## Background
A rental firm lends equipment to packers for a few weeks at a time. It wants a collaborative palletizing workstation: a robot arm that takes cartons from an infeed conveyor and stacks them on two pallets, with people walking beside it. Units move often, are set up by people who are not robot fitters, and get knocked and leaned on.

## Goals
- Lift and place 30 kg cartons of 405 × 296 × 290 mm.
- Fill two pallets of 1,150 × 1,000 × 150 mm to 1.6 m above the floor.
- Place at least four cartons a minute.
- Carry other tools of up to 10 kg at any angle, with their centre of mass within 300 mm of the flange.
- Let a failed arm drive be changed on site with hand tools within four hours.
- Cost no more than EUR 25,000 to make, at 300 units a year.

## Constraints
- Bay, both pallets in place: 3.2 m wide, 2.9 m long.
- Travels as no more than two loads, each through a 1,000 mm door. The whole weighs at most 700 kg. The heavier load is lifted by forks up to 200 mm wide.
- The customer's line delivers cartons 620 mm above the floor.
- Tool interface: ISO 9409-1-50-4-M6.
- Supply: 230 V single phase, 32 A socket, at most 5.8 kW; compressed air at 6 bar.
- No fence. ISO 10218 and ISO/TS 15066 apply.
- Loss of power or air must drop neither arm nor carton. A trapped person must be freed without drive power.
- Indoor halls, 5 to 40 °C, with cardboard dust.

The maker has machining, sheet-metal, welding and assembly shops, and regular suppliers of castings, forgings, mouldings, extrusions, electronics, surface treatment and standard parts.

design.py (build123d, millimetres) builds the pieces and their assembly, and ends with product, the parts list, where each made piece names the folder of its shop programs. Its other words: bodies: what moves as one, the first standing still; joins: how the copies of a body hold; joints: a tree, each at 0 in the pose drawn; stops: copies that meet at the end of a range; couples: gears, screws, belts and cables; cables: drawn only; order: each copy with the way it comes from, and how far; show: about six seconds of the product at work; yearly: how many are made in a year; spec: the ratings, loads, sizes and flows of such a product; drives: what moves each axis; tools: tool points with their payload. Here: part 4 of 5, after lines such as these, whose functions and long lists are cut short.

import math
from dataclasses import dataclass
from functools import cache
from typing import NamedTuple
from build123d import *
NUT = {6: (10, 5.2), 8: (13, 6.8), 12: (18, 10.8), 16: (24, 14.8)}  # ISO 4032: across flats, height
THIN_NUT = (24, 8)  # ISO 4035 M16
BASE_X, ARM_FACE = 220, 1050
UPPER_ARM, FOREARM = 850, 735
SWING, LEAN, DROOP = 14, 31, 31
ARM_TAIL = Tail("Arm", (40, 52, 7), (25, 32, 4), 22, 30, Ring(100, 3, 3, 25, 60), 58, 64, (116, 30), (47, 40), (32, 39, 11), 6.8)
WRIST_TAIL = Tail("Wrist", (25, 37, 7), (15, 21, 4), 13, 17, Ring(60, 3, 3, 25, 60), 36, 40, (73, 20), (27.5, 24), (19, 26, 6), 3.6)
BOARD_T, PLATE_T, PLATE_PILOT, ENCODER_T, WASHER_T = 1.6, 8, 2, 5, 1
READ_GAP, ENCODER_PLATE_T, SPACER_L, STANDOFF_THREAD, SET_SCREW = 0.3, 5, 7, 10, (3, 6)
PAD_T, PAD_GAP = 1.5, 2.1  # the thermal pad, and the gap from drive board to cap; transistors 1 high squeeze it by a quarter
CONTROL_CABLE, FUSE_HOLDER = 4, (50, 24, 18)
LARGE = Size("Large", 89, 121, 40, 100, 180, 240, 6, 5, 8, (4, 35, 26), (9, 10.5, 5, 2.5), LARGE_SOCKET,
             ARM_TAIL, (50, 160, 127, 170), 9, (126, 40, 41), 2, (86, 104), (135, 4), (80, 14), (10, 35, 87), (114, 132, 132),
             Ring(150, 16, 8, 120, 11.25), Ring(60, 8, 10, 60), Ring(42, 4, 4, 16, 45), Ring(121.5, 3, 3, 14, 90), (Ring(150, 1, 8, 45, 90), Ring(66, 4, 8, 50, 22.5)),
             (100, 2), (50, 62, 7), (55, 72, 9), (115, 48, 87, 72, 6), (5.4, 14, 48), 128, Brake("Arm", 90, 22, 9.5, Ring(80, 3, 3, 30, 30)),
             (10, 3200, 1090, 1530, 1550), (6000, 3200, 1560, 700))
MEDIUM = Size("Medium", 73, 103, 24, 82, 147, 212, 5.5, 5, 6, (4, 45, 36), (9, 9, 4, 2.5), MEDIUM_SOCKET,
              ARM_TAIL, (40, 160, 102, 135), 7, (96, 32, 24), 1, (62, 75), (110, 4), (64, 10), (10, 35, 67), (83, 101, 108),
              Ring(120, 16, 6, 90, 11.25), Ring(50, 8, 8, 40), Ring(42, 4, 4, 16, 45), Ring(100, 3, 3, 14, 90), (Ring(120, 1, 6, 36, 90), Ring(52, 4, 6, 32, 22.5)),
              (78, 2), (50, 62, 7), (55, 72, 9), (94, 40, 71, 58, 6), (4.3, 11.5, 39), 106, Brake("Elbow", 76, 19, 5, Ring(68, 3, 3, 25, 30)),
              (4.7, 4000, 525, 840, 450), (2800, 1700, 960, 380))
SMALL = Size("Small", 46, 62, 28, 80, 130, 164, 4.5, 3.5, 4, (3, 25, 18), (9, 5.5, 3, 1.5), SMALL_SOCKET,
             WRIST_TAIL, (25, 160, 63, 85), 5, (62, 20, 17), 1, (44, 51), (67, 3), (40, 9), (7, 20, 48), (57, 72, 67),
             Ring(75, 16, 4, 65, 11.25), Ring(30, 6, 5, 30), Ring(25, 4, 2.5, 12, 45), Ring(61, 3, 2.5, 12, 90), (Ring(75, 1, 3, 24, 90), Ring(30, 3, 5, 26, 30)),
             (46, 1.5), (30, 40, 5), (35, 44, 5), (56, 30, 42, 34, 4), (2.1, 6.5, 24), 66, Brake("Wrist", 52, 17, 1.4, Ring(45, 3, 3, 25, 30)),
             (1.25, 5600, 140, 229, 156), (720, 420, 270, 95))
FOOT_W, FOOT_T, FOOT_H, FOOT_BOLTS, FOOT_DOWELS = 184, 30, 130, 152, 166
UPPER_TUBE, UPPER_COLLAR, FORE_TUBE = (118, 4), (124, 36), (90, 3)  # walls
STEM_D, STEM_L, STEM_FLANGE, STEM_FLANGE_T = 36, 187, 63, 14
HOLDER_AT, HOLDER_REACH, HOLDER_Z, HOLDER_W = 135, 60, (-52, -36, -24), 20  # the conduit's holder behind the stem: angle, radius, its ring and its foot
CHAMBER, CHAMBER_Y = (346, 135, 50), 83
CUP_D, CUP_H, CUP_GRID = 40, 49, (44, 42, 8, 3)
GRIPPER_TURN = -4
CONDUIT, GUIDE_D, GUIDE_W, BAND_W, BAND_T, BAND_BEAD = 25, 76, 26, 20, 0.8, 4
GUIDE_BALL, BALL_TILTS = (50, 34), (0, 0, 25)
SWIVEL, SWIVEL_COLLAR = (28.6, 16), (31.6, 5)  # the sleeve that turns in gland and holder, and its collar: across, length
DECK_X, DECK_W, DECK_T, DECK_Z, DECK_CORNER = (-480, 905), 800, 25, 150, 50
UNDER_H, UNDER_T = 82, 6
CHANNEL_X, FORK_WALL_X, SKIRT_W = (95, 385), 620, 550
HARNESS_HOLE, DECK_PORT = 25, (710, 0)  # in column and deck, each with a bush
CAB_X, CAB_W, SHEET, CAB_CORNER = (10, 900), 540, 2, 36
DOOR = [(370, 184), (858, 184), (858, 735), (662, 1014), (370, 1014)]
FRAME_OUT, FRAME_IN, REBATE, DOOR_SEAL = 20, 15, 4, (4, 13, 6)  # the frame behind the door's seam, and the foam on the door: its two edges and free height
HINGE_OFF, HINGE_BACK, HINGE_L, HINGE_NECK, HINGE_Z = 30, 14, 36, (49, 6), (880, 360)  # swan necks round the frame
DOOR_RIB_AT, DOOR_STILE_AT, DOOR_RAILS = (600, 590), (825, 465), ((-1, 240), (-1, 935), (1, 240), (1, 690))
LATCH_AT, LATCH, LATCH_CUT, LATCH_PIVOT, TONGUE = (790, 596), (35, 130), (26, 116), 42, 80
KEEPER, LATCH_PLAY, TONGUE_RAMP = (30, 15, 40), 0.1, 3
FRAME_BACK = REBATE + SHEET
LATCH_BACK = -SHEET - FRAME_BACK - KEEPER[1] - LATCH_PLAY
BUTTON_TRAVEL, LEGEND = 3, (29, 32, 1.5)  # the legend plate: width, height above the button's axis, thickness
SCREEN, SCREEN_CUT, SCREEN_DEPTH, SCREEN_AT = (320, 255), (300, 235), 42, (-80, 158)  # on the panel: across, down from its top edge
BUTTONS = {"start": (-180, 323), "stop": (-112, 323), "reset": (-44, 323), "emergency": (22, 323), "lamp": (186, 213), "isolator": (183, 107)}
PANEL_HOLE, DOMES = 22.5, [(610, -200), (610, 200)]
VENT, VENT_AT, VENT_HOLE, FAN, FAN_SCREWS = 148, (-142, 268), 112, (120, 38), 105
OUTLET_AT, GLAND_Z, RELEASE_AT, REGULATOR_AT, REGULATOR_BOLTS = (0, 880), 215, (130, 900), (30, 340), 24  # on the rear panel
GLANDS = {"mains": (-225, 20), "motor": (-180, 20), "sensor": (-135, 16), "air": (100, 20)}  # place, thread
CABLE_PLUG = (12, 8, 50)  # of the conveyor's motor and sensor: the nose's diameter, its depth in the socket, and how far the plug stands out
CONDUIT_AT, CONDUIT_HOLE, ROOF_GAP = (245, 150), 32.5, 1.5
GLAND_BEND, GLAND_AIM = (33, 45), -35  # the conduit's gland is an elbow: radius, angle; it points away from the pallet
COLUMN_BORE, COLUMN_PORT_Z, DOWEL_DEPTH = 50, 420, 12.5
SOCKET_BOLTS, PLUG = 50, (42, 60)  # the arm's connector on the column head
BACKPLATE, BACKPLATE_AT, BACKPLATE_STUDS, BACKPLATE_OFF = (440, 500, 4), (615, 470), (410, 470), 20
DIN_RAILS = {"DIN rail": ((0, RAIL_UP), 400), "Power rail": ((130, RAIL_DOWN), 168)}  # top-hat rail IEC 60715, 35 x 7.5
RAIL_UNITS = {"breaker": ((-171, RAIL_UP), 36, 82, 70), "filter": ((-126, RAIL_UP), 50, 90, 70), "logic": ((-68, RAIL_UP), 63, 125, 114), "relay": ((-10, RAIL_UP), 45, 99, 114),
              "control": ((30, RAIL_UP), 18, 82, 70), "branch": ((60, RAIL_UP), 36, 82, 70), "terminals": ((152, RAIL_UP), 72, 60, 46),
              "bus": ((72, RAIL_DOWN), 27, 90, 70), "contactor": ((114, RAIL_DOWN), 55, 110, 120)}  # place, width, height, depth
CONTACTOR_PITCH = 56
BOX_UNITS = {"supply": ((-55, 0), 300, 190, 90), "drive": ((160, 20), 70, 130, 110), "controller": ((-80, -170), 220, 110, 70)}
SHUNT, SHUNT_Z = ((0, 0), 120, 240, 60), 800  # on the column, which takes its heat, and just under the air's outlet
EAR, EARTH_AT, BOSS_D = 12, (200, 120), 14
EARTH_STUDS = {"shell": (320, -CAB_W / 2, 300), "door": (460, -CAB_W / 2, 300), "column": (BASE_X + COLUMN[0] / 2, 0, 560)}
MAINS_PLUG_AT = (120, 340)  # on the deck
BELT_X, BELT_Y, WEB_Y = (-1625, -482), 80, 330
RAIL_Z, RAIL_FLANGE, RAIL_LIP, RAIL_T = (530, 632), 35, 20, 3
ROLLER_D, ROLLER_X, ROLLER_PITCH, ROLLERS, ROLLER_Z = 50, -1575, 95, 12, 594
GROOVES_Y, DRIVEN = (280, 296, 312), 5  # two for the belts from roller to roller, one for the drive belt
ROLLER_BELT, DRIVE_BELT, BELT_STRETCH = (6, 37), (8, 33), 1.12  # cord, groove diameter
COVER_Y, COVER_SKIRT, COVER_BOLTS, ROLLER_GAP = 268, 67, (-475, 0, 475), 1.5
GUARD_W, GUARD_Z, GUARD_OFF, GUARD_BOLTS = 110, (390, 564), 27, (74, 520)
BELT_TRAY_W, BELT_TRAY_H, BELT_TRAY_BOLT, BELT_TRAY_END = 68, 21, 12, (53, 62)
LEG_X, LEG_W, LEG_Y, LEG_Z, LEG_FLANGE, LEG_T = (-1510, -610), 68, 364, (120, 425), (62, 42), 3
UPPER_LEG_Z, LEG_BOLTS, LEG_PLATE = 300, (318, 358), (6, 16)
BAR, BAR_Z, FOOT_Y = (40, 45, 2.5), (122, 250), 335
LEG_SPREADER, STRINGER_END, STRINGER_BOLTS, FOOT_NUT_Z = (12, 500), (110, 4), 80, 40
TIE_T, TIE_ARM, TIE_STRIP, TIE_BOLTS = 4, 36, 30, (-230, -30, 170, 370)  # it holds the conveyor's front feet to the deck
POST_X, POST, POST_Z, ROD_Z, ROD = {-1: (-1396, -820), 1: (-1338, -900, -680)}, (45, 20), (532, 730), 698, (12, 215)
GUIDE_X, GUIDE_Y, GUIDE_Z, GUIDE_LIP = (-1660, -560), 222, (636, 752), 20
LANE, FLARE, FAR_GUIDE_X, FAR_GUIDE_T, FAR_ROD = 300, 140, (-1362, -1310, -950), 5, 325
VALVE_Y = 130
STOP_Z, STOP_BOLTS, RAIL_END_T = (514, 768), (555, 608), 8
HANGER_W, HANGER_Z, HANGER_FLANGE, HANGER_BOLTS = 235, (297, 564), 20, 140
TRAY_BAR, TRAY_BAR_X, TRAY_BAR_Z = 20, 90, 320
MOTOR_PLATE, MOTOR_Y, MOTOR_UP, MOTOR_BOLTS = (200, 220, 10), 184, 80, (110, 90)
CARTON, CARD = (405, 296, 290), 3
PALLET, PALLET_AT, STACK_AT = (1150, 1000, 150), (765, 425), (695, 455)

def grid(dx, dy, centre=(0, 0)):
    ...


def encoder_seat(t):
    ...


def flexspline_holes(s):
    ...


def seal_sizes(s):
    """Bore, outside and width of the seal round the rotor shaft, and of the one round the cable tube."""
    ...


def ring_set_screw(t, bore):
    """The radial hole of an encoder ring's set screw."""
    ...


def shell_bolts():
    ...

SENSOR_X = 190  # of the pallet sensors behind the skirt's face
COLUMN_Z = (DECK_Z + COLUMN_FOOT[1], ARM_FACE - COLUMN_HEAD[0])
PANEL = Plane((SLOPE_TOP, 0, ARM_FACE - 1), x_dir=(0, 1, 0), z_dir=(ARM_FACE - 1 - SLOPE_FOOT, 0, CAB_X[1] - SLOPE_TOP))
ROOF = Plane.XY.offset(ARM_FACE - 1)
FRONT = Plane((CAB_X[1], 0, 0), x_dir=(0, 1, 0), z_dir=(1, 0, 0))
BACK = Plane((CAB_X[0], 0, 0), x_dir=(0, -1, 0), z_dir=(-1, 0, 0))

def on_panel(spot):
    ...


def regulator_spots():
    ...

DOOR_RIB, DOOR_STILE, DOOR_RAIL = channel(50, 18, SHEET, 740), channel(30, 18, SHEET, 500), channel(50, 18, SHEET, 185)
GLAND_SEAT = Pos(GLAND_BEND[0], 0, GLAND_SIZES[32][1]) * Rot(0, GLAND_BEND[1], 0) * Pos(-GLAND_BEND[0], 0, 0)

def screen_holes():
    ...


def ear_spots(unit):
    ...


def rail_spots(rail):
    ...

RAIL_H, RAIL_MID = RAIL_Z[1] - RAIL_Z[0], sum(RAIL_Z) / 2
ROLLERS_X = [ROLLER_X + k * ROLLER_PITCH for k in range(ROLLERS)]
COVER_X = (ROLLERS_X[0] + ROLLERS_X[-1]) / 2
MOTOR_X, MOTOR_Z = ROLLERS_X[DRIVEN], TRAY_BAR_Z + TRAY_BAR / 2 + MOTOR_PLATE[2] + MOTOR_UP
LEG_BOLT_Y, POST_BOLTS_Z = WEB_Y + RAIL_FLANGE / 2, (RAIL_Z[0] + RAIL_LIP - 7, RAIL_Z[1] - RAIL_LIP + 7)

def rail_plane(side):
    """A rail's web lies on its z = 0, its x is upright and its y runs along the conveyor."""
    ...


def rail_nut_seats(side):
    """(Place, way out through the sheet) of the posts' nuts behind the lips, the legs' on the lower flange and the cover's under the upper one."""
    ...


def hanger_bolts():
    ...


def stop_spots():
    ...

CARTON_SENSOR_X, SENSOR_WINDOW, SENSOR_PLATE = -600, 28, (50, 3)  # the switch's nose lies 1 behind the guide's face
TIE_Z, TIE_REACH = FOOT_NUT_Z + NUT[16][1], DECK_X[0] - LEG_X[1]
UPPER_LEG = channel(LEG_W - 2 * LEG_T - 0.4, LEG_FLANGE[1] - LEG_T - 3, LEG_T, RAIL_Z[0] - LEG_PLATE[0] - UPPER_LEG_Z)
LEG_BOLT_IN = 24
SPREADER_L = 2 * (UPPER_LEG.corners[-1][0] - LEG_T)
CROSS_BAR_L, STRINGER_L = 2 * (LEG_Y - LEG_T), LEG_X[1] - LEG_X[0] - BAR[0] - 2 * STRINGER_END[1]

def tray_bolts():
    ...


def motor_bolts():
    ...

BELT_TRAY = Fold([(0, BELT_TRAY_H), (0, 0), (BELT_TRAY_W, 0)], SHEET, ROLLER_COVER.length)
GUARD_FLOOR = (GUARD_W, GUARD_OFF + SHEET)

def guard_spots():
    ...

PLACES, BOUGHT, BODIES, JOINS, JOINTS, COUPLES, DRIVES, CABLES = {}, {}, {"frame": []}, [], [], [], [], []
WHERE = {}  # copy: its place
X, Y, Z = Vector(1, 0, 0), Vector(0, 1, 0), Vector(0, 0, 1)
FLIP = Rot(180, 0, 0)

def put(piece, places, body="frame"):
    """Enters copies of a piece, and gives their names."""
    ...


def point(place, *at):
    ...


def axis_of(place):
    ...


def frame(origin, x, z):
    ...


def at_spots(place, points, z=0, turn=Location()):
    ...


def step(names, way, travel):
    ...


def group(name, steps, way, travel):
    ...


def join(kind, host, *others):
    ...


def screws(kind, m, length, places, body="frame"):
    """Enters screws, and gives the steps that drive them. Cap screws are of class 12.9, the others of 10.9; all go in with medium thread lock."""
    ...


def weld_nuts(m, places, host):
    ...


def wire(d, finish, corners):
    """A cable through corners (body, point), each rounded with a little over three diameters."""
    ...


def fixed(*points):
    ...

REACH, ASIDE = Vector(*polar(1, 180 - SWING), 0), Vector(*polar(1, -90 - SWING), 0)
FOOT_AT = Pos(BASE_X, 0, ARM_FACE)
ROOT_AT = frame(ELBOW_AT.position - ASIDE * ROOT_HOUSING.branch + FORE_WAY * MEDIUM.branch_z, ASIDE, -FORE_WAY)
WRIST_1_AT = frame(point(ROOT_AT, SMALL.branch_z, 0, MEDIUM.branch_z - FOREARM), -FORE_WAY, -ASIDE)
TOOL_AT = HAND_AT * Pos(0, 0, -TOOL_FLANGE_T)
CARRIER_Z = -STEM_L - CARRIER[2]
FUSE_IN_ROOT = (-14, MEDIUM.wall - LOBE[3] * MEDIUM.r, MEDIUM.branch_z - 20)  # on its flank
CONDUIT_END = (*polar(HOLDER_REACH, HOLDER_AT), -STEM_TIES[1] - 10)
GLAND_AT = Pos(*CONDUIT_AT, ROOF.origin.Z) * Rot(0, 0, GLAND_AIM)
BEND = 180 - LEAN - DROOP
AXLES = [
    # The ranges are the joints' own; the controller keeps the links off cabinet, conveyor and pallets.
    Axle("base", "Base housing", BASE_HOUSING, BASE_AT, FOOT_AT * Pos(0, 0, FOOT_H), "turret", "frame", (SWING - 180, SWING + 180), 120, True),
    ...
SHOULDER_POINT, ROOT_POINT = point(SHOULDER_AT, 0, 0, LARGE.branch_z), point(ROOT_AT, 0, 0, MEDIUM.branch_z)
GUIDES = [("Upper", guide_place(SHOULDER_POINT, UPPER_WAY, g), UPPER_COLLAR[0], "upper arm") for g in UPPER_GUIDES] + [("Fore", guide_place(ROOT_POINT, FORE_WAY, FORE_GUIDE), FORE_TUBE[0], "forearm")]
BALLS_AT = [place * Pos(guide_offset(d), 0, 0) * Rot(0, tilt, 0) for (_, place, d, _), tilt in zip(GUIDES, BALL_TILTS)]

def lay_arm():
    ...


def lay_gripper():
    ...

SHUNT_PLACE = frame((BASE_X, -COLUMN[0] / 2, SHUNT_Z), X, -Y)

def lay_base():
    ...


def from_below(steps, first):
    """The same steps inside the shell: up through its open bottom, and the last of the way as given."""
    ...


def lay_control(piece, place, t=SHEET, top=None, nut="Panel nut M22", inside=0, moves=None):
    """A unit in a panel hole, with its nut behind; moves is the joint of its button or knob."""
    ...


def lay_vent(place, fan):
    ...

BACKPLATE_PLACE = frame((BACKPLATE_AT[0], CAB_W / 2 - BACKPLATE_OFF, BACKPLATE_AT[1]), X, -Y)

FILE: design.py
BACKPLATE_FACE = BACKPLATE_PLACE * Pos(0, 0, BACKPLATE[2])
HINGE_AT = (DOOR[0][0] - HINGE_OFF, HINGE_BACK - CAB_W / 2)
FRAME_EDGE = Vector(HINGE_OFF + FRAME_IN, HINGE_BACK - FRAME_BACK)  # from the hinges' axis; their arms meet it when the door is open
DOOR_OPEN = math.degrees(math.asin(HINGE_NECK[1] / 2 / FRAME_EDGE.length) - math.atan2(FRAME_EDGE.Y, FRAME_EDGE.X)) - 90
REGULATOR_PLACE = BACK.location * Pos(*REGULATOR_AT)

def lay_cabinet():
    near_at, far_at = frame((0, -CAB_W / 2, 0), X, -Y), frame((0, CAB_W / 2 + SHEET, 0), X, -Y)
    hood, rear, near, far = put("Hood", Location()), put("Rear panel", Location()), put("Door side", near_at), put("Blind side", far_at)
    bosses = put("Weld boss", at_spots(BACKPLATE_PLACE, grid(*BACKPLATE_STUDS), -BACKPLATE_OFF))
    spacer, door_frame = put("Frame spacer", near_at * Pos(0, 0, -REBATE)), put("Door frame", near_at * Pos(0, 0, -FRAME_BACK))
    keeper = put("Keeper", near_at * Pos(DOOR[1][0] + 2, LATCH_AT[1] + LATCH_PIVOT, -FRAME_BACK - KEEPER[1]))
    join("weld", hood, rear, near, far)
    join("weld", rear, near, far)
    join("weld", far, bosses)
    join("weld", spacer, near, door_frame)
    join("weld", door_frame, keeper)

    on_door = lambda x, z, across=X: frame((x, -CAB_W / 2, z), across, Y)
    door, rib, stile = put("Door", near_at, "door"), put("Door rib", on_door(*DOOR_RIB_AT), "door"), put("Door stile", on_door(*DOOR_STILE_AT), "door")
    rails = put("Door rail", [on_door(DOOR_RIB_AT[0] + side * (DOOR_RIB.corners[-1][0] + DOOR_RAIL.length / 2), z, Z) for side, z in DOOR_RAILS], "door")
    steps = [{"put": near}, *[step(names, Y, 20) for names in (spacer, door_frame, keeper)], step(door, -Y, 20), step(rib + stile, Y, 20), step(rails, Y, 20)]
    for way, name, z in zip((1, -1), ("Upper", "Lower"), HINGE_Z):
        pin, barrel = put(f"{name} hinge pin", Pos(*HINGE_AT, z)), put(f"{name} hinge barrel", Pos(*HINGE_AT, z), "door")
        join("weld", near, pin)
        join("weld", door, barrel)
        steps.append(step(pin + barrel, Y, 30))
    studs = [put("Welded earth stud", frame(EARTH_STUDS[key], X, Y), body) for key, body in (("shell", "frame"), ("door", "door"))]
    join("weld", near, studs[0])
    join("weld", door, rib, stile, rails, studs[1])
    steps += [step(studs[0] + studs[1], Y, 20), step(hood, Y, 40), step(rear, -X, 40), *group("far side", [{"put": far}, step(bosses, -Y, 30)], Y, 40)]
    nuts = put("Weld nut M8", [Pos(*p, DECK_Z + SHEET) for p in shell_bolts()])
    join("weld", rear, nuts[:3])
    join("weld", hood, nuts[3:])
    order = steps + [{"put": names, "path": [way * 40 + Z * 2, -Z * 60]} for names, way in ((nuts[:3], X), (nuts[3:], -X))]

    gasket = put("Door gasket", near_at * Pos(0, 0, -DOOR_SEAL[2]), "door")
    join("glue", door, gasket)
    order += [{"put": gasket, "in_place": "poured"}]

    latch_at = near_at * Pos(*LATCH_AT, SHEET)
    latch, strap, tongue = put("Latch", latch_at, "door"), put("Latch strap", latch_at, "door"), put("Latch tongue", latch_at, "tongue")
    order += [step(latch, -Y, 40), *from_below([step(strap, Y, 30), *screws("Button", 4, 8, latch_at * Pos(0, -50, LATCH_BACK - 2) * FLIP, "door")], 50),
              {"put": tongue, "path": [Y * 50, -X * 40, -Z * ARM_FACE]}]
    JOINTS.append({"name": "door", "type": "hinge", "on": "frame", "moves": "door", "at": (*HINGE_AT, DOOR[0][1]), "axis": Z, "range": (DOOR_OPEN, 0), "after": {"latch": 90}, "holds_by": "hand"})
    JOINTS.append({"name": "latch", "type": "hinge", "on": "door", "moves": "tongue", "at": point(latch_at, 0, LATCH_PIVOT, 0), "axis": -Y, "range": (0, 90), "holds_by": latch + tongue})

    screen_at = PANEL.location * Pos(*on_panel(SCREEN_AT))
    screen = put("Touchscreen", screen_at)
    glass = put("Screen glass", screen_at) + put("Display", screen_at)
    join("glue", screen, glass)
    clamps = [screen_at * Pos(*h.at[:2]) * Rot(0, 0, 180 * (h.at[1] < 0)) for h in screen_holes()]
    order += [step(screen + glass, PANEL.z_dir, 60), *from_below([step(put("Screen clamp", clamps), -PANEL.z_dir, 50), *screws("Button", 4, 10, [p * Pos(0, 0, -SCREEN_DEPTH - 3) * FLIP for p in clamps])], 60)]
    for spot in DOMES:
        order += lay_control("Dome lamp", ROOF.location * Pos(*spot), top="Dome", inside=40)
    elbow, *locknut = lay_control("Conduit gland", GLAND_AT, nut="Panel nut M32", inside=40)
    elbow["put"] += put("Gland swivel", GLAND_AT * GLAND_SEAT)
    order += [elbow, *locknut]
    turned, pushed = {"type": "hinge", "range": (0, 90)}, {"type": "slide", "range": (-BUTTON_TRAVEL, 0)}
    for key, piece, top in (("isolator", "Isolator", "Isolator knob"), ("lamp", "Power lamp", "Lamp lens"), ("start", "Start button", "Green cap"), ("stop", "Stop button", "Red cap"),
                            ("reset", "Reset button", "Blue cap"), ("emergency", "Emergency stop", "Mushroom")):
        order += lay_control(piece, PANEL.location * Pos(*on_panel(BUTTONS[key])), top=top, inside=70, moves=key != "lamp" and {"name": key} | (turned if key == "isolator" else pushed))
    order += lay_vent(FRONT.location * Pos(*VENT_AT), True) + lay_vent(BACK.location * Pos(*OUTLET_AT), False)
    for key, (x, m) in GLANDS.items():
        piece, plug = (f"{key.capitalize()} socket", f"{key.capitalize()} plug") if key in ("motor", "sensor") else (f"Cable gland M{m}", None)
        order += lay_control(piece, BACK.location * Pos(x, GLAND_Z), top=plug, nut=f"Panel nut M{m}", inside=60)

    order += lay_control("Release button", BACK.location * Pos(*RELEASE_AT), top="Black cap", inside=60, moves={"name": "release"} | pushed)
    order += [step(put("Air regulator", REGULATOR_PLACE), -X, 20), *from_below(screws("Button", 4, 8, at_spots(REGULATOR_PLACE, regulator_spots(), -SHEET, FLIP)), 60)]

    face, rails = BACKPLATE_FACE, {}
    steps = [{"put": put("Backplate", BACKPLATE_PLACE)}, step(put("Earth stud", face * Pos(*EARTH_AT)), -Y, 20)]
    for piece, rail in DIN_RAILS.items():
        rails[rail[0][1]] = put(piece, face * Pos(*rail[0]))
        steps += [step(rails[rail[0][1]], -Y, 20), *screws("Button", 4, 6, at_spots(face, rail_spots(rail), 1))]
    for key, piece in (("breaker", "Breaker"), ("filter", "Mains filter"), ("logic", "Logic supply"), ("relay", "Safety relay"), ("control", "Control breaker"),
                       ("branch", "Branch breaker"), ("bus", "Bus breaker"), ("contactor", "Contactor"), ("terminals", "Terminals")):
        x, y = RAIL_UNITS[key][0]
        units = put(piece, [face * Pos(x + k * CONTACTOR_PITCH, y) for k in range(2 if key == "contactor" else 1)])
        join("snap", rails[y], units)
        steps.append(step(units, -Y, 20))
    for key, piece in (("supply", "Drive supply"), ("drive", "Conveyor drive"), ("controller", "Controller")):
        steps += [step(put(piece, face * Pos(*BOX_UNITS[key][0])), -Y, 20), *screws("Button", 4, 6, at_spots(face, ear_spots(BOX_UNITS[key]), 2))]
    order += from_below(group("wired backplate", steps, -Y, 10), 10) + from_below(screws("Button", 6, 12, at_spots(face, grid(*BACKPLATE_STUDS))), 140)
    plug = put("Mains plug", Pos(*MAINS_PLUG_AT, DECK_Z) * Rot(0, 0, 180))
    join("rests", ["Deck-1"], plug)
    seal = put("Roof seal", ROOF.location * Pos(BASE_X, 0, -SHEET))
    join("glue", seal, hood, ["Column head-1"])
    return (group("cabinet", order, Z, 950) + screws("Sunk", 8, 35, [Pos(*p, DECK_Z - DECK_T) * FLIP for p in shell_bolts()])
            + [{"put": seal, "in_place": "poured"}, step(plug, Z, 20)])


def lay_conveyor():
    legs = {(x, side): frame((x, BELT_Y + side * LEG_Y, 0), X * side, Y * -side) for x in LEG_X for side in (-1, 1)}  # y is up, z inward
    lower = {key: put("Lower leg", at * Pos(0, sum(LEG_Z) / 2, 0)) for key, at in legs.items()}
    bars = {x: [put(piece, frame((x, BELT_Y, z + BAR[1] / 2), X, Y))[0] for piece, z in zip(("Lower cross bar", "Cross bar"), BAR_Z)] for x in LEG_X}
    middle = Vector(sum(LEG_X) / 2, BELT_Y, BAR_Z[0] + BAR[1] / 2)
    stringer = put("Stringer", frame(middle, Y, X))
    order, steps, spreaders = [], [{"put": stringer}], []
    for x, way in zip(LEG_X, (-X, X)):
        end_at = frame(middle + way * STRINGER_L / 2, Y, way)
        end, bolts = put("Stringer end", end_at), [(side * STRINGER_BOLTS / 2, 0) for side in (-1, 1)]
        bosses = put("Bar boss", at_spots(end_at, bolts, STRINGER_END[1] + BAR[0], FLIP))  # through both walls, so that the screws do not crush the bar
        join("weld", stringer, end)
        join("weld", bars[x][:1], bosses)
        steps += [step(end, way, 30), step(bars[x][:1], way, 30), step(bosses, way, 60), step(lower[x, -1], -Y, 80), step(bars[x][1:], Z, 200), step(lower[x, 1], Y, 80)]
        order += screws("Cap", 6, 16, at_spots(end_at, bolts, 0, FLIP))
    for (x, side), leg in lower.items():
        at = Pos(x, BELT_Y + side * LEG_Y, 0) * Rot(0, 0, 90 + 90 * side)  # y is inward
        sole = put("Leg sole", at * Pos(0, 0, LEG_Z[0] - LEG_PLATE[1]))
        join("weld", leg, sole, bars[x])
        steps.append(step(sole, -Z, 20))
        foot_at = Pos(x, BELT_Y + side * FOOT_Y, 0)
        heights = (FOOT_NUT_Z, *[TIE_Z + TIE_T] * (x == LEG_X[1]))  # the front feet's nuts clamp the tie between them
        nuts = [put("Nut M16", foot_at * Pos(0, 0, z)) for z in heights] + [put("Thin nut M16", foot_at * Pos(0, 0, LEG_Z[0] - LEG_PLATE[1] - THIN_NUT[1]))]
        order += group(f"foot {len(order)}", [{"put": put("Conveyor foot", foot_at)}, *[step(nut, Z, 90) for nut in nuts]], -Z, 30)
        upper = put("Upper leg", legs[x, side] * Pos(0, UPPER_LEG_Z + UPPER_LEG.length / 2, LEG_T + 2))
        head = put("Leg head", at * Pos(0, LEG_T + 1, RAIL_Z[0] - LEG_PLATE[0]))
        join("weld", upper, head)
        inside = UPPER_LEG.corners[-1][0] - LEG_T
        nuts = weld_nuts(6, [legs[x, side] * frame((way * inside, z, LEG_BOLT_IN), Y, X * -way) for way in (-1, 1) for z in LEG_BOLTS], upper)
        spreader_at = legs[x, side] * frame((0, LEG_SPREADER[1], LEG_BOLT_IN), Y, X)
        spreaders += [step(put("Leg spreader", spreader_at), Y * -side, 30), *screws("Button", 6, 12, [spreader_at * turn * Pos(0, 0, SPREADER_L / 2 + LEG_T) for turn in (Location(), FLIP)])]
        order += group(f"leg {len(order)}", [{"put": upper}, step(head, Z, 20), step(nuts, Y * -side, 30)], Z, 150)
        order += screws("Button", 6, 12, [legs[x, side] * frame((way * LEG_W / 2, z, LEG_BOLT_IN), Y, X * way) for way in (-1, 1) for z in LEG_BOLTS])
    order = steps + order

    def lay_rail(side, piece):
        rail, end = put(piece, rail_plane(side).location), put("Rail end", frame((BELT_X[1] - RAIL_END_T, BELT_Y + side * LEG_BOLT_Y, RAIL_MID), Y, X))
        join("weld", rail, end)
        nuts = weld_nuts(6, [rail_plane(side).location * frame(at, Y, -Vector(out)) for at, out in rail_nut_seats(side)], rail)
        through_the_slot = [{"put": [n], "path": [Z * (RAIL_MID - WHERE[n].position.Z), Y * side * 40]} for n in nuts]
        bolts, = screws("Cap", 6, 16, [Pos(x + dx, BELT_Y + side * LEG_BOLT_Y, RAIL_Z[0] - LEG_PLATE[0]) * FLIP for x in LEG_X for dx in (-15, 15)])
        return group(piece.lower(), [{"put": rail}, *through_the_slot, step(end, X, 20)], Y * side, 60) + [{"put": bolts["put"], "path": [-Z * 20, Y * -side * 80]}]

    across = lambda x, z, y=0: frame((x, BELT_Y + y, z), X, Y)
    outward = lambda x, y, z, side: frame((x, BELT_Y + side * y, z), X, Y * side)
    guard_at = across(MOTOR_X, sum(GUARD_Z) / 2, WEB_Y - RAIL_T - GUARD_OFF - SHEET)
    order += lay_rail(-1, "Near rail") + lay_rail(1, "Far rail") + spreaders
    for side in (-1, 1):
        hanger = put("Hanger", frame((MOTOR_X, BELT_Y + side * WEB_Y, sum(HANGER_Z) / 2), X * side, Y * -side))
        welded = weld_nuts(6, [outward(x, WEB_Y - RAIL_T, z, side) * FLIP for x, z in hanger_bolts()], hanger)
        if side > 0:
            welded += put("Guard boss", at_spots(guard_at, guard_spots(), GUARD_OFF + SHEET, FLIP))
            welded += put("Guard floor", Pos(MOTOR_X, BELT_Y + WEB_Y - RAIL_T - GUARD_FLOOR[1] / 2, GUARD_Z[0] - SHEET))
            join("weld", hanger, welded[-3:])
        order += group(f"hanger {side + 2}", [{"put": hanger}, step(welded, Y * -side, 30)], Y * -side, 40)
        order += screws("Button", 6, 12, [outward(x, WEB_Y + RAIL_T, z, side) for x, z in hanger_bolts()])
    order += [step(put("Tray bar", [Pos(MOTOR_X + side * TRAY_BAR_X, BELT_Y, TRAY_BAR_Z) for side in (-1, 1)]), Z, 400)]
    order += screws("Button", 8, 16, [outward(MOTOR_X + k * TRAY_BAR_X, WEB_Y, TRAY_BAR_Z, side) for side in (-1, 1) for k in (-1, 1)])
    plate_at = Pos(MOTOR_X, BELT_Y + MOTOR_Y, TRAY_BAR_Z + TRAY_BAR / 2)
    motor_at = plate_at * Pos(0, 0, MOTOR_PLATE[2])
    order += [step(put("Motor plate", plate_at), Z, 400), *screws("Cap", 6, 20, at_spots(motor_at, tray_bolts()))]
    motor, pulley = put("Gearmotor", motor_at), put("Motor pulley", across(MOTOR_X, MOTOR_Z), "motor pulley")
    order += [step(motor + pulley, Z, 400), *screws("Cap", 8, 20, at_spots(motor_at, motor_bolts(), 10))]
    order += [step(put("Belt guard", guard_at), Z, 300), *screws("Button", 6, 12, at_spots(guard_at, guard_spots(), 0, FLIP))]
    tray_at = frame((COVER_X, BELT_Y + WEB_Y, HANGER_Z[1]), -Y, Z)
    tray, seats = put("Belt tray", tray_at), [(COVER_X + dx, HANGER_Z[1] + BELT_TRAY_BOLT) for dx in COVER_BOLTS]
    end = put("Belt tray end", tray_at * frame((3 * SHEET + BELT_TRAY_END[0] / 2, -BELT_TRAY.length / 2, SHEET + BELT_TRAY_END[1] / 2), -X, Y))
    nuts = weld_nuts(6, [outward(x, WEB_Y - SHEET, z, 1) * FLIP for x, z in seats], tray)
    join("weld", tray, end)
    order += group("belt tray", [{"put": tray}, step(end, Z, 20), step(nuts, -Y, 20)], Z, 120) + screws("Button", 6, 12, [outward(x, WEB_Y + RAIL_T, z, 1) for x, z in seats])
    JOINTS.append({"name": "conveyor", "type": "hinge", "on": "frame", "moves": "motor pulley", "at": (MOTOR_X, BELT_Y, MOTOR_Z), "axis": Y})
    DRIVES.append({"joint": "conveyor", "by": motor + pulley, "rated": 9, "peak": 14, "speed": 660})

    rollers = []
    for k, x in enumerate(ROLLERS_X):
        name = f"roller {k + 1}"
        rollers += put("Roller", across(x, ROLLER_Z), name)
        order += [step(rollers[-1:] + put("Roller axle", across(x, ROLLER_Z)), Z, 80)]
        JOINTS.append({"name": name, "type": "hinge", "on": "frame", "moves": name, "at": (x, BELT_Y, ROLLER_Z), "axis": Y})
    order += screws("Button", 8, 16, [outward(x, WEB_Y + RAIL_T, ROLLER_Z, side) for side in (-1, 1) for x in ROLLERS_X])
    belts = put("Drive belt", across(MOTOR_X, (MOTOR_Z + ROLLER_Z) / 2, GROOVES_Y[2]) * Rot(0, 0, 90))
    COUPLES.append({"follows": f"roller {DRIVEN + 1}", "drive": "conveyor", "between": [rollers[DRIVEN], pulley[0]], "belt": belts[0]})
    for k in [*range(DRIVEN, ROLLERS - 1), *range(DRIVEN - 1, -1, -1)]:
        belts += put("Roller belt", across(ROLLERS_X[k] + ROLLER_PITCH / 2, ROLLER_Z, GROOVES_Y[k % 2]))
        drive, follows = (k, k + 1) if k >= DRIVEN else (k + 1, k)
        COUPLES.append({"follows": f"roller {follows + 1}", "drive": f"roller {drive + 1}", "between": [rollers[follows], rollers[drive]], "belt": belts[-1]})
    order += [{"put": belts, "in_place": "wound"}]  # each belt is slipped over its rollers' ends before their axles are screwed on
    for side in (-1, 1):
        cover_at = frame((COVER_X, BELT_Y + side * COVER_Y, RAIL_Z[1] + SHEET), Y * side, -Z)
        order += [step(put("Roller cover", cover_at), Z, 80), *screws("Button", 6, 12, at_spots(cover_at, [(LEG_BOLT_Y - COVER_Y, y) for y in COVER_BOLTS], 0, FLIP))]

    stop_at = frame((BELT_X[1], BELT_Y, 0), Z, X)
    order += [step(put("End stop", stop_at), X, 30), *screws("Button", 6, 10, at_spots(stop_at, stop_spots(), RAIL_T))]
    near_at = frame((sum(GUIDE_X) / 2, BELT_Y - GUIDE_Y, 0), Z, -Y)
    far_at, far_y = across(0, sum(GUIDE_Z) / 2, LANE - GUIDE_Y), LANE - GUIDE_Y + FAR_GUIDE_T
    for side, piece, guide_at, backs in ((-1, "Near guide", near_at, [GUIDE_Y + RAIL_T] * 2), (1, "Far guide", far_at, [far_y + FLARE, far_y, far_y])):
        post_y = WEB_Y + RAIL_FLANGE
        posts = [Pos(x, BELT_Y + side * post_y, 0) * Rot(0, 0, 90 - 90 * side) for x in POST_X[side]]
        order += [step(put("Post", posts), Y * side, 30), *screws("Button", 6, 30, [outward(x, post_y + POST[1], z, side) for x in POST_X[side] for z in POST_BOLTS_Z])]
        guide, feet = put(piece, guide_at), [outward(x, y, ROD_Z, side) for x, y in zip(POST_X[side], backs)]
        nuts = put("Weld nut M12", feet)
        rods = [put("Guide rod" if post_y - y < ROD[1] else "Far guide rod", p * Pos(0, 0, 0.5))[0] for p, y in zip(feet, backs)]
        join("weld", guide, nuts)
        steps = [{"put": guide}, step(nuts, Y * side, 20)]
        if side > 0:
            plate_at = far_at * Pos(CARTON_SENSOR_X, 0, FAR_GUIDE_T)
            plate = put("Sensor plate", plate_at)
            join("weld", guide, plate)
            steps += [step(plate, Y, 20), *lay_control("Photoelectric switch", plate_at * FLIP, SENSOR_PLATE[1])]
        nuts_at = lambda y: put("Nut M12", [outward(x, y, ROD_Z, side) for x in POST_X[side]])
        steps += [step(rods, Y * side, 20), step(put("Nut M12", [p * Pos(0, 0, NUT[12][1]) for p in feet]), Y * side, FAR_ROD), step(nuts_at(post_y - NUT[12][1]), Y * side, 120)]
        order += [{"group": piece.lower(), "steps": steps}, {"put": ["@" + piece.lower()], "path": [Y * -side * 100, Z * 200]}, step(nuts_at(post_y + POST[1]), Y * side, 80)]
    valve = put("Air valve", Pos(LEG_X[1], VALVE_Y, BAR_Z[0] + BAR[1]))
    join("clamp", bars[LEG_X[1]][:1], valve)
    tie = [step(put("Conveyor tie", Pos(DECK_X[0], BELT_Y, TIE_Z) * Rot(0, 0, 180)), -X, 30), *screws("Button", 8, 16, [frame((DECK_X[0] - TIE_T, y, DECK_Z - DECK_T / 2), Y, -X) for y in TIE_BOLTS])]
    return tie + group("conveyor", order + [step(valve, Z, 25)], -X, 100)


def lay_load():
    length, w, h = CARTON
    x0, y0 = STACK_AT
    below = put("Pallet", Pos(PALLET_AT[0] - PALLET[0] / 2, PALLET_AT[1] + PALLET[1] / 2, 0))
    order = [step(below, Y, 100)]
    lengthwise = [(-(i + 0.5) * (length + 3), (j + 0.5) * (w + 3), 0) for i in range(2) for j in range(3)] + [(-2 * length - 9 - w / 2, y, 90) for y in (length / 2, 3 * w + 9 - length / 2)]
    crosswise = [(-(i + 0.5) * (w + 4), y, 90) for i in range(2) for y in (length / 2, 3 * w + 9 - length / 2)] + [(-2 * w - 12 - length / 2, y, 0) for y in (w / 2, 1.5 * w + 4.5, 2.5 * w + 9)]
    for k, layer in enumerate((lengthwise, crosswise) * 2):
        cartons = put("Carton", [Pos(x0 + x, y0 + y, PALLET[2] + k * h) * Rot(0, 0, turn) for x, y, turn in layer])
        for name in cartons:
            JOINS.extend([name, other, "rests"] for other in below if k == 0 or all(abs(v) < w - 20 for v in tuple(WHERE[name].position - WHERE[other].position)[:2]))
        order.append(step(cartons, Z, 50))
        below = cartons
    waiting = Pos(BELT_X[1] - length / 2, BELT_Y - GUIDE_Y + LANE / 2, ROLLER_Z + ROLLER_D / 2)
    carton = put("Carton", waiting, "carton")
    JOINTS.append({"name": "carton", "type": "slide", "on": "frame", "moves": "carton", "at": waiting.position, "axis": Z, "range": (0, 50), "loose": True})
    return order + [step(carton, Z, 30)]


# ---------------------------------------------------------------- cables
def bus_plugs(t):
    """x of the plug on the board's top that faces its hole, and of the one under its rim."""
    return -t.board[1] / 2 - 9, t.board[0] / 2 - 9.5


def through_tube(a, y):
    """From a board down its cable tube and out of the output flange."""
    s = a.housing.size
    z, bend = s.levels[2] + BOARD_T + 5.5, 2.5 * (s.tail is ARM_TAIL)
    return [(a.body, point(a.at, bus_plugs(s.tail)[0] + 3, y, z)), (a.body, point(a.at, bend, y, z)), (a.out_body, point(a.out, 0, y, 0))]


def through_branch(a, y):
    """From under a board past the motor, and over the bulkhead into the branch."""
    s = a.housing.size
    gap = (s.sleeve + s.tail.wire) / 2 + 2.2
    out = s.r + 4 if s is LARGE else gap
    corners = [(bus_plugs(s.tail)[1], s.levels[2] - 1), (gap, s.brake_z + 4), (out, s.bulkhead[1] + 8), *[(out, s.branch_z)] * (a is AXLES[0])]
    return [(a.body, point(a.at, x, y, z)) for x, z in corners]


def lay_harness():
    """Two power cores, with the control cable between them."""
    base, shoulder, elbow, first, second, third = AXLES
    in_root = lambda *corners: [("forearm", point(ROOT_AT, *p)) for p in corners]
    for k, finish in ((-1, "red rubber"), (0, "green rubber"), (1, "black rubber")):
        d, thin = (ARM_TAIL.wire, WRIST_TAIL.wire) if k else (CONTROL_CABLE, CONTROL_CABLE)
        y, v = k * (d + CONTROL_CABLE) / 2, k * (thin + CONTROL_CABLE) / 2
        source = on_backplate(*{-1: ("contactor", CONTACTOR_PITCH - 8), 0: ("terminals", -23), 1: ("supply", 130)}[k])
        wire(d, finish, fixed(source, Vector(source.X, y, source.Z), (BASE_X + 170, y, COLUMN_PORT_Z), (BASE_X, y, COLUMN_PORT_Z), (BASE_X, y, COLUMN_Z[1])))
        wire(d, finish, fixed(point(base.out, 0, y, PLUG[1] - FOOT_H)) + through_tube(base, y)[::-1])
        wire(d, finish, through_branch(base, y) + through_tube(shoulder, y)[::-1])
        wire(d, finish, through_branch(shoulder, y) + through_branch(elbow, -y)[::-1])
        to_wrist = through_branch(first, -v)[::-1]
        if k:
            (x, flank, z), half = FUSE_IN_ROOT, FUSE_HOLDER[0] / 2
            x, flank = x + y, flank + FUSE_HOLDER[2] / 2
            wire(d, finish, through_tube(elbow, y) + in_root((60, y, MEDIUM.branch_z), (x, flank, z + half + 45), (x, flank, z + half)))
            wire(thin, finish, in_root((x, flank, z - half), (x, flank, z - half - 12), (0, v, -20)) + to_wrist)
        else:
            wire(d, finish, through_tube(elbow, 0) + in_root((0, 0, MEDIUM.branch_z)) + to_wrist)
        wire(thin, finish, through_tube(first, v) + through_branch(second, v)[::-1])
        wire(thin, finish, through_tube(second, v) + through_branch(third, v)[::-1])


def on_backplate(key, dx=0):
    """A terminal on the front of a unit."""
    (x, y), _, h, depth = (BOX_UNITS | RAIL_UNITS)[key]
    return point(BACKPLATE_FACE, x + dx, y + h / 2 - 11, depth + 10) if key in BOX_UNITS else point(BACKPLATE_FACE, x + dx, y - h / 2 + 7, depth - 14)

def lay_cabinet_wires():
    def run(d, finish, a, b, y=60):
        """Out of two terminals (point, way) and along the wiring plane at y."""
        corners = []
        for p, way in (a, b):
            out = Vector(p) + way * (8 * d + 12)
            corners.append([p, Vector(out.X, y, out.Z)] if way == -Y else [p, out, Vector(out.X, y, out.Z)] if abs(out.Y - y) > 8 * d else [p, out])
        wire(d, finish, fixed(*corners[0], *corners[1][::-1]))

    unit = lambda key, dx=0: (on_backplate(key, dx), -Y)
    control = lambda key, depth=45, dx=0: (PANEL.from_local_coords((BUTTONS[key][0] + dx, -BUTTONS[key][1], -depth)), -PANEL.z_dir)
    gland = lambda key, x: BACK.from_local_coords((GLANDS[key][0], GLAND_Z, -x))
    isolator, way = control("isolator", 60, -4)
    cord, earth = [(*MAINS_PLUG_AT, DECK_Z + 24), (-80, MAINS_PLUG_AT[1], DECK_Z + 24), gland("mains", -90), gland("mains", 60)], point(BACKPLATE_FACE, *EARTH_AT, 6)
    shell, door, column = (Vector(EARTH_STUDS[key]) + way * 6 for key, way in (("shell", Y), ("door", Y), ("column", X)))
    for corners in (fixed(*cord, (150, 190, 300), (760, 100, 300), earth - Y * 140, earth), fixed(column, column + X * 60, earth - Y * 160, earth),
                    fixed(shell, shell + Y * 70, (740, -60, 300), earth - Y * 180, earth), fixed(shell, shell + Y * 50, (390, -190, 230)) + [("door", door + Y * 50), ("door", door)]):
        wire(3, "green and yellow rubber", corners)
    wire(10, "black rubber", fixed(*cord, (150, 190, 420), (330, 130, 820), isolator + way * 70, isolator))
    run(8, "brown rubber", control("isolator", 60, 4), unit("breaker", -9))
    bus, second = ARM_TAIL.wire, CONTACTOR_PITCH
    for d, finish, a, b, y in ((8, "brown rubber", unit("breaker", 9), unit("filter", 18), 110), (8, "brown rubber", unit("filter", -18), unit("supply", -110), 90),
                               (8, "brown rubber", unit("filter"), unit("branch", 12), 70), (4, "brown rubber", unit("branch", -12), unit("logic", -20), 85), (4, "brown rubber", unit("branch"), unit("drive", -20), 100),
                               (bus, "red rubber", unit("supply", 100), unit("bus", -8), 90), (bus, "red rubber", unit("bus", 8), unit("contactor", 20), 100),
                               (bus, "red rubber", unit("contactor", -2), unit("contactor", second - 20), 80),
                               (3, "red rubber", unit("supply", 60), unit("control", -4), 110), (3, "red rubber", unit("control", 4), unit("terminals", -13), 120),
                               (3, "red rubber", unit("control"), unit("contactor", -20), 100), (3, "red rubber", unit("contactor", second - 14), unit("terminals", -8), 100),
                               (3, "blue rubber", unit("logic", 20), unit("terminals", -28), 90), (3, "blue rubber", unit("logic"), unit("controller", -90), 80),
                               (3, "yellow rubber", unit("relay", 6), unit("contactor"), 110), (3, "yellow rubber", unit("relay"), unit("controller", 40), 100),
                               (3, "yellow rubber", unit("relay", 3), unit("drive", 10), 80), (3, "blue rubber", unit("terminals", -33), unit("relay", -3), 100),
                               (3, "grey rubber", unit("terminals", -18), unit("controller", 60), 70), (3, "grey rubber", unit("drive"), unit("controller", 80), 100),
                               (4, "yellow rubber", control("emergency"), unit("relay", -6), 90),
                               (5, "grey rubber", (PANEL.from_local_coords((*on_panel(SCREEN_AT), -SCREEN_DEPTH)), -PANEL.z_dir), unit("controller", 20), 40),
                               *[(2, finish, (FRONT.from_local_coords((VENT_AT[0] + k, VENT_AT[1], -SHEET - FAN[1])), -X), unit("terminals", 28 + k), 50 + k) for k, finish in ((0, "red rubber"), (3, "black rubber"))],
                               *[(3, "grey rubber", control(key), unit("terminals", -10 + 5 * k), 30 + 6 * k) for k, key in enumerate(("start", "stop", "reset", "lamp"))],
                               *[(3, "grey rubber", (ROOF.from_local_coords((*spot, -26)), -Z), unit("terminals", 12 + 5 * k), 60 + 6 * k) for k, spot in enumerate(DOMES)]):
        run(d, finish, a, b, y)

    for d, finish, source, dx in ((4.3, "red rubber", on_backplate("contactor", second - 2), 0), (4.3, "black rubber", on_backplate("supply", 140), 10), (3, "yellow rubber", on_backplate("relay", -12), 20)):
        terminal = point(SHUNT_PLACE, 20 + dx, SHUNT[2] / 2 - 11, SHUNT[3] + 10)
        wire(d, finish, fixed(source, Vector(source.X, -40 - dx, source.Z), (440, -185, terminal.Z - 60 + dx), terminal - Y * 35, terminal))
    release, terminal = BACK.from_local_coords((*RELEASE_AT, -45)), on_backplate("terminals", -3)
    wire(3, "yellow rubber", fixed(release, release + X * 30, (100, 120, 960), (420, 110, 940), terminal - Y * 130, terminal))
    release, mirror_contact = release - Z * 6, on_backplate("contactor", second + 20)
    wire(3, "yellow rubber", fixed(release, release + X * 36, (106, 114, 954), (420, 104, 934), Vector(mirror_contact.X, 30, 600), Vector(mirror_contact.X, 30, mirror_contact.Z), mirror_contact))

    drive, bar = on_backplate("drive", 20), BAR_Z[0] + BAR[1]
    inlet, outlet = (point(REGULATOR_PLACE, side * 32, 0, 24) for side in (-1, 1))
    motor = Vector(MOTOR_X + 35, BELT_Y + MOTOR_Y - 50, MOTOR_Z + 70)
    to_socket = (420, 130, 380), (130, 180, 380), gland("motor", 70), gland("motor", 8)
    to_motor = gland("motor", -CABLE_PLUG[2]), gland("motor", -80), (-200, 200, DECK_Z + 5), (-480, 300, DECK_Z + 5), (-560, 340, 330), (-640, 330, 460), motor + X * 120, motor
    for d, finish, start, out in ((10, "black rubber", drive, 60), (3, "green and yellow rubber", earth, 120)):
        wire(d, finish, fixed(start, start - Y * out, *to_socket))
        wire(d, finish, fixed(*to_motor))
    wire(10, "yellow rubber", fixed(inlet, inlet + Y * 60, (-60, 60, DECK_Z + 30), (-170, -20, DECK_Z + 6), (-330, 60, DECK_Z + 20), (-470, -30, DECK_Z + 22), (-560, -60, bar + 18), (LEG_X[1], -20, bar + 18), (LEG_X[1], VALVE_Y - 36, bar + 18)))
    sensor = Vector(CARTON_SENSOR_X, BELT_Y - GUIDE_Y + LANE + FAR_GUIDE_T + 50, sum(GUIDE_Z) / 2)
    wire(5, "black rubber", fixed(sensor, (CARTON_SENSOR_X, 470, sensor.Z), (CARTON_SENSOR_X, 470, 480), (-545, 470, 400), (-530, 380, 230), (-470, 320, DECK_Z + 3), (-200, 180, DECK_Z + 3), gland("sensor", -70), gland("sensor", -CABLE_PLUG[2])))
    wire(5, "black rubber", fixed(gland("sensor", 8), gland("sensor", 60),
                                  (110, 150, 400), (420, 110, 400), on_backplate("terminals", 23) - Y * 110, on_backplate("terminals", 23)))
    for side in (-1, 1):
        terminal, z = on_backplate("terminals", 32 + 2 * side), DECK_Z - DECK_T - UNDER_H / 2
        x, y = DECK_PORT[0], DECK_PORT[1] + 3 * side
        wire(5, "black rubber", fixed((CAB_X[1] - SENSOR_X, side * (SKIRT_W / 2 - 50), z), (x, y, z), (x, y, 260), terminal - Y * 150, terminal))
    (x, y), source = CONDUIT_AT, on_backplate("controller", -40)
    knee = GLAND_BEND[0] * math.tan(math.radians(GLAND_BEND[1]) / 2)
    into_conduit = lambda aside: (point(GLAND_AT, 0, aside, -20), point(GLAND_AT * GLAND_SEAT, 0, aside, -knee), point(GLAND_AT * GLAND_SEAT, 0, aside, 2))
    wire(10, "clear", fixed(outlet, outlet - Y * 70, (-90, -130, 290), gland("air", -90), gland("air", 60), (90, -60, 420), (90, 130, 620), (x - 4, y, 860), *into_conduit(-4)))
    wire(5, "grey rubber", fixed(source, Vector(source.X, 90, source.Z), (400, 105, 700), (x + 5, y, 880), *into_conduit(5)))


def lay_conduit():
    """It runs outside the arm, with the tool's air hose and valve cable inside. These are drawn only beyond its ends, and its ribs are left out"""
    arm = lambda reach, aside, z: Vector(BASE_X, 0, z) + REACH * reach + ASIDE * aside
    rings = [[(body, point(ball, 0, 0, side * GUIDE_BALL[1] / 2), axis_of(ball)) for side in (-1, 1)] for (*_, body), ball in zip(GUIDES, BALLS_AT)]
    # Two slack loops hold the length for the base's whole range and the third wrist's. The conduit, a polyurethane robot grade, turns in a swivel at each of its
    # five holds and slides in none
    base_loop = [("frame", (330, 81, 1152)), ("turret", (421, 7, 1190)), ("turret", (524, -97, 1212)), ("turret", (582, -217, 1228)), ("turret", (562, -325, 1257)),
                 ("turret", (487, -373, 1311)), ("turret", (392, -344, 1364)), ("upper arm", (258, -234, 1411))]
    wrist_loop = [*[("hand link", arm(*p)) for p in ((886, 78, 1551), (990, 41, 1551), (1095, 0, 1552), (1214, -2, 1553), (1284, 56, 1543), (1292, 130, 1502), (1239, 178, 1443), (1140, 180, 1376))],
                  ("gripper", arm(1037, 150, 1308))]
    start = [("frame", point(GLAND_AT * GLAND_SEAT, 0, 0, z), axis_of(GLAND_AT * GLAND_SEAT)) for z in (0, SWIVEL[1])]
    points = [*start, *[(body, Vector(p), None) for body, p in base_loop], *rings[0],
              ("upper arm", arm(157, 214, 1691), None), *rings[1], ("upper arm", arm(322, 208, 2105), None), ("upper arm", arm(366, 140, 2188), None), ("forearm", arm(462, 70, 2165), None),
              ("forearm", arm(565, 52, 1980), None), ("forearm", arm(680, 62, 1735), None), *rings[2], *[(body, p, None) for body, p in wrist_loop],
              ("gripper", point(TOOL_AT, *CONDUIT_END[:2], HOLDER_Z[1]), -Z), ("gripper", point(TOOL_AT, *CONDUIT_END), -Z)]
    ways = [way or (points[k + 1][1] - points[k - 1][1]).normalized() for k, (_, _, way) in enumerate(points)]
    CABLES.append({"d": CONDUIT, "finish": "black plastic", "through": [[body, p, way] for (body, p, _), way in zip(points, ways)]})


def reach_to(turn, reach, height, twist=0, tilt=0):
    """Joint values that bring the first wrist's axis to this place, with the cups down."""
    rise = height - SHOULDER_POINT.Z
    far = math.hypot(reach, rise)
    lean = math.degrees(math.atan2(reach, rise) - math.acos((UPPER_ARM**2 + far**2 - FOREARM**2) / (2 * UPPER_ARM * far)))
    bend = 180 - math.degrees(math.acos((UPPER_ARM**2 + FOREARM**2 - far**2) / (2 * UPPER_ARM * FOREARM)))
    return {"base": turn, "shoulder": lean - LEAN, "elbow": bend - BEND, "wrist 1": lean - LEAN + bend - BEND, "wrist 2": tilt, "wrist 3": twist}


ORDER = lay_base() + lay_cabinet() + lay_arm() + lay_gripper() + lay_conveyor() + lay_load()
lay_harness()
lay_cabinet_wires()
lay_conduit()
HOME = (point(WRIST_1_AT, 0, 0, 0) - SHOULDER_POINT).dot(REACH), WRIST_1_AT.position.Z
CUPS_Z = CARRIER_Z - CHAMBER[2] - CUP_H


def pick(lift):
    """Joint values that hold the cups square over the waiting carton."""
    carton, hand = (place.position - FOOT_AT.position for place in (PLACES["Carton"][-1], TOOL_AT))
    aside = hand.dot(ASIDE)
    out = math.sqrt(carton.X**2 + carton.Y**2 - aside**2)
    turn = (REACH * out + ASIDE * aside).get_signed_angle(Vector(carton.X, carton.Y), Z)
    return reach_to(turn, HOME[0] + out - hand.dot(REACH), HOME[1] + carton.Z + CARTON[2] + lift - hand.Z - CUPS_Z, -turn - GRIPPER_TURN)


# ================================================================ the product
def made(name, material, finish):
    return {name: {"folder": name.lower().replace(" ", "_"), "material": material, "finish": finish}}


def unit(bought, *parts):
    """The pieces (name, material, finish, grams[, threads]) of one bought unit."""
    return {name: {"bought": bought, "material": material, "finish": finish, "grams": grams, **({"threads": threads[0]} if threads else {})} for name, material, finish, grams, *threads in parts}


def thread(male, d, pitch, a, b):
    return {"male": male, "d": d, "pitch": pitch, "from": a, "to": b}


def female(holes):
    return [thread(False, h.tap, h.tap - h.d, h.at, Vector(h.at) + Vector(h.along) * h.thread) for h in holes]


ALUMINIUM, STEEL, STAINLESS, HARD_STAINLESS = "aluminium 6061-T6", "mild steel S235", "stainless steel 304", "stainless steel 420"
SILVER, SATIN, RED, WHITE, GREY, DARK = "#d2d2d0 paint", "aluminium", "#b5122b anodised aluminium", "#e2e0e3 paint", "#cfd0d2 paint", "#2e3038 paint"
M22 = [thread(True, 22, 1, (0, 0, 0), (0, 0, -18))]


def ball_bearing(name, size, grams):
    return unit("thin section ball bearing {} x {} x {}, sealed".format(*size), (f"{name} outer", "bearing steel", "steel", 0.53 * grams), (f"{name} inner", "bearing steel", "bright steel", 0.47 * grams))


def drive_pieces(s):
    n, (size, ratio, _, _), (outside, stack, _, bore, _), (bearing, gear, stator, rotor) = s.name, s.gear, s.motor, s.grams
    (shaft_seal, tube_seal), b, k = seal_sizes(s), s.brake, s.brake.outside**2 * s.brake.length / 1000
    return (made(f"{n} cap", ALUMINIUM, RED) | made(f"{n} gasket", "rubber NBR", "light grey rubber") | made(f"{n} output flange", "aluminium 7075-T6", SATIN) | made(f"{n} cable tube", HARD_STAINLESS, "stainless steel")
            | made(f"{n} motor sleeve", ALUMINIUM, SATIN) | made(f"{n} rotor shaft", "alloy steel 42CrMo4", "steel") | made(f"{n} bearing plate", ALUMINIUM, SATIN)
            | unit(f"{'double-row' if s.rows > 1 else 'crossed'} roller output bearing for cup set {size}, pitch {s.inner[0]}, tilting moment {s.rating[4]} N m, sealed",
                   (f"{n} output bearing outer", "bearing steel", "steel", 0.6 * bearing), (f"{n} output bearing inner", "bearing steel", "bright steel", 0.4 * bearing))
            | unit(f"strain wave reducer, high-torque cup component set {size}, {ratio} to 1, peak {s.rating[3]} N m", (f"{n} circular spline", "ductile iron", "grey steel", 0.4 * gear),
                   (f"{n} flexspline", "alloy steel", "bright steel", 0.2 * gear, female(flexspline_holes(s))), (f"{n} wave generator", "bearing steel", "blackened steel", 0.4 * gear))
            | unit(f"frameless torque motor {outside} x {stack}, bore {bore}, {s.rating[0]} N m, {s.rating[1]} rpm, 48 V", (f"{n} stator", "laminated silicon steel and copper", "copper", stator), (f"{n} rotor", "steel ring with neodymium magnets", "nickel", rotor))
            | ball_bearing(f"{n} front bearing", s.bearing, s.bearing[0] * s.bearing[2] ** 2 / 55)
            | unit("radial shaft seal {} x {} x {}, FKM".format(*shaft_seal), (f"{n} shaft seal", "rubber FKM", "black rubber", s.seal[1] / 6))
            | unit("radial shaft seal {} x {} x {:g}, FKM".format(*tube_seal), (f"{n} tube seal", "rubber FKM", "black rubber", s.cam[1] / 12))
            | unit(f"insulating bush {s.lead[1]:g} x 10", (f"{b.name} lead bush", "PA6", "white plastic", 0.2))
            | unit(f"spring-applied hollow brake {b.torque} N m, 48 V, {b.outside} x {b.length}", (f"{b.name} brake", "steel", "blackened steel", 3.2 * k), (f"{b.name} brake disc", "steel with friction lining", "brown", 0.6 * k))
            | unit(f"hexagon standoff M3 x {s.post}, male and female", (f"Standoff M3x{s.post}", "brass", "brass", s.post / 5 + 0.3,
                                                                       [thread(True, 3, 0.5, (0, 0, 0), (0, 0, -6)), thread(False, 3, 0.5, (0, 0, s.post), (0, 0, s.post - STANDOFF_THREAD))]))
            | {f"{n} O-ring": {"bought": "ORING {}x{}".format(*s.o_ring)}})


def tail_pieces(t):
    n, seat = t.name, encoder_seat(t)
    return (made(f"{n} drive board", "FR4", "green") | made(f"{n} encoder plate", ALUMINIUM, SATIN)
            | ball_bearing(f"{n} rear bearing", t.bearing, t.bearing[0] * 0.85) | ball_bearing(f"{n} tube bearing", t.tube_bearing, t.tube * 0.27)
            | unit(f"flanged cable bush {t.tube_bore} x 10", (f"{n} tube bush", "PA6", "white plastic", 0.6))
            | unit(f"wave spring washer for a bearing of {t.bearing[1]}, free height 2.5, 100 N at {WASHER_T}", (f"{n} wave washer", "spring steel", "blackened steel", 2))
            | unit(f"thermal gap pad {t.stage[1]} x {t.stage[2]} x {PAD_T}, 8 W/mK, insulating, self-adhesive", (f"{n} thermal pad", "silicone rubber", "grey rubber", t.stage[1] * t.stage[2] / 220))
            | unit(f"magnetic encoder ring {t.ring}, bore {seat}, absolute 17 bit", (f"{n} motor encoder ring", "steel", "dark grey", t.ring / 2, female(ring_set_screw(t, seat))))
            | unit(f"magnetic encoder ring {t.ring}, bore {t.tube}, absolute 20 bit", (f"{n} output encoder ring", "steel", "dark grey", t.ring * 0.8, female(ring_set_screw(t, t.tube))))
            | unit(f"magnetic encoder read head for a ring of {t.ring}, gap {READ_GAP}, 5 V, BiSS", (f"{n} read head", "FR4", "blue", t.ring / 5)))


def control(bought, body, top, colour, grams=60, finish="chrome"):
    return unit(bought, (body, "PA6" if "plastic" in finish else "zinc", finish, grams, M22), (top, "PC", colour, 8))


def round_belt(name, centres, belt):
    """It is bought short, and stretched onto its grooves."""
    length = 5 * round((2 * centres + math.pi * sum(belt)) / BELT_STRETCH / 5)
    return unit(f"round drive belt {belt[0]} mm, endless, {length} long", (name, "TPU", "green rubber", belt[0] ** 2 * length / 1060))


PIECES = BOUGHT | drive_pieces(LARGE) | drive_pieces(MEDIUM) | drive_pieces(SMALL) | tail_pieces(ARM_TAIL) | tail_pieces(WRIST_TAIL)
for material, finish, names in (
        ("aluminium A356", SILVER, ("Base housing", "Shoulder housing", "Elbow housing", "Forearm root housing", "Wrist housing")),
        (ALUMINIUM, SATIN, ("Foot", "Upper arm tube", "Upper arm collar", "Forearm tube", "Root collar", "Wrist collar", "Tool flange", "Stem", "Carrier", "Post")),
        ("aluminium 5052-H32", "#8d8a8c anodised aluminium", ("Power cover", "Signal cover")), ("aluminium 6063-T6", "#8f9390 anodised aluminium", ("Chamber",)),
        ("acetal (POM)", "black plastic", ("End cap",)), ("rubber NBR", "black rubber", ("End gasket",)), ("rubber NBR", "light grey rubber", ("Power gasket", "Signal gasket")), ("galvanised steel DX51D", "zinc steel", ("Backplate",)),
        (STEEL, WHITE, ("Hood", "Rear panel", "Door side", "Blind side", "Door", "Door rib", "Door stile", "Door rail", "Door frame", "Frame spacer", "Keeper")),
        (STEEL, GREY, ("Deck", "Cross channel", "Channel end", "Fork wall", "Skirt", "Caster pad", "Outrigger sleeve", "Outrigger", "Outrigger end", "Column", "Column foot", "Column head", "Gusset",
                       "Near rail", "Far rail", "Rail end", "Hanger", "Tray bar", "Motor plate", "Roller cover", "Belt guard", "Guard floor", "Belt tray", "Belt tray end", "Conveyor tie")),
        (STEEL, DARK, ("Lower leg", "Upper leg", "Leg head", "Leg sole", "Leg spreader", "Cross bar", "Lower cross bar", "Stringer", "Stringer end")),
        (STAINLESS, "#8b8886 stainless steel", ("End stop", "Near guide", "Far guide", "Guide rod", "Far guide rod", "Sensor plate"))):
    for name in names:
        PIECES |= made(name, material, finish)
for kind, d in (("Upper", UPPER_COLLAR[0]), ("Fore", FORE_TUBE[0])):
    PIECES |= unit(f"conduit guide {CONDUIT} with ribbed ball swivel, on a band clamp {d}", (f"{kind} conduit guide", "PA6", "black plastic", 90), (f"{kind} guide swivel", "acetal (POM)", "black plastic", 50),
                   (f"{kind} band clamp", "stainless steel", "stainless steel", 70))
PIECES |= unit(f"conduit holder {CONDUIT} with ribbed swivel sleeve, on a saddle for a tube of {STEM_D}", ("Conduit holder", "plastic", "black plastic", 20), ("Holder swivel", "acetal (POM)", "black plastic", 5))
for name in ("Upper", "Lower"):
    PIECES |= unit(f"concealed weld-on swan-neck hinge, pin 6, {name.lower()}", (f"{name} hinge pin", "steel", WHITE, 75), (f"{name} hinge barrel", "steel", WHITE, 280))
for name, bought, finish, grams in (
        ("Breaker", "circuit breaker 2-pole C32, 230 V, for DIN rail", "light grey plastic", 230), ("Mains filter", "mains filter 230 V 32 A, for DIN rail", "steel", 620),
        ("Branch breaker", "circuit breaker 2-pole C10, 230 V, for DIN rail", "light grey plastic", 230),
        ("Logic supply", "power supply 230 V to 24 V 10 A 240 W, for DIN rail", "aluminium", 1000),
        ("Safety relay", "two-channel safety relay 24 V with manual reset, two instant and two delayed contacts, for DIN rail", "yellow plastic", 320),
        ("Bus breaker", "circuit breaker 1-pole B100, 60 V DC, for DIN rail", "light grey plastic", 200), ("Control breaker", "circuit breaker 1-pole B6, 60 V DC, for DIN rail", "light grey plastic", 120),
        ("Forearm fuse", "bolt-down fuse 30 A 58 V in a two-pole holder with adhesive foot", "black plastic", 40), ("Tube stopper", "flanged blanking plug 13 x 10", "white plastic", 0.7),
        ("Column bush", "flanged cable bush 25 x 10", "black plastic", 1), ("Deck bush", "flanged cable bush 25 x 27", "black plastic", 2),
        ("Welded earth stud", "weld-on earth stud M4 with toothed lock washer and ring lug", "zinc steel", 2), (f"Spacer 3x{SPACER_L}", f"spacer sleeve 3.2 x 6 x {SPACER_L}", "zinc steel", 1.1),
        ("Contactor", "contactor 3-pole 125 A with two mirror contacts, coil 24 V, for DIN rail", "grey plastic", 1000), ("Terminals", "row of 14 two-tier terminal blocks 2.5 mm2, for DIN rail", "grey plastic", 200),
        ("Drive supply", "power supply 230 V to 48 V 104 A 5000 W, enclosed", "aluminium", 6500), ("Conveyor drive", "frequency inverter 230 V 0.4 kW with safe torque off", "dark grey plastic", 900),
        ("Controller", "robot controller 24 V 40 W with CAN FD, Ethernet and 16 I/O", "black paint", 1600),
        ("Braking shunt", "shunt regulator 56 V, 500 W mean and 7 kW peak, with resistor of 0.45 ohm and thermal cut-out", "aluminium", 1800), ("Fan", "fan 120 x 38, 24 V 6 W", "black plastic", 250),
        *[(name, f"top-hat rail 35 x 7.5 x {length}", "zinc steel", length / 3) for name, (_, length) in DIN_RAILS.items()],
        ("Mains plug", "mains plug IEC 60309, 230 V 32 A, two poles and earth", "blue plastic", 190),
        ("Screen clamp", "panel clamp for a touchscreen", "zinc steel", 10), ("Air valve", "air shut-off valve G1/4 with coupling plug and push-in outlet, on a clip", "aluminium", 160), ("Cable tie", "cable tie 4.8 x 300", "black plastic", 1),
        ("Ejector", "multi-stage vacuum ejector 500 l/min with push-in ports, non-return valve, latching supply valve and blow-off valve 24 V, and vacuum switch", "#a89f9c plastic", 550)):
    PIECES |= unit(bought, (name, "plastic" if "plastic" in finish else "steel", finish, grams))
for name, bought, m in (("Cable gland M20", "nylon gland M20 x 1.5 for cables of 7 to 13", 20),
                        ("Conduit gland", f"conduit fitting M32 x 1.5, {GLAND_BEND[1]} degree elbow with ribbed swivel sleeve", 32)):
    PIECES |= unit(bought, (name, "PA6", "black plastic", m * m / 35, [thread(True, m, 1.5, (0, 0, 0), (0, 0, -8))]))
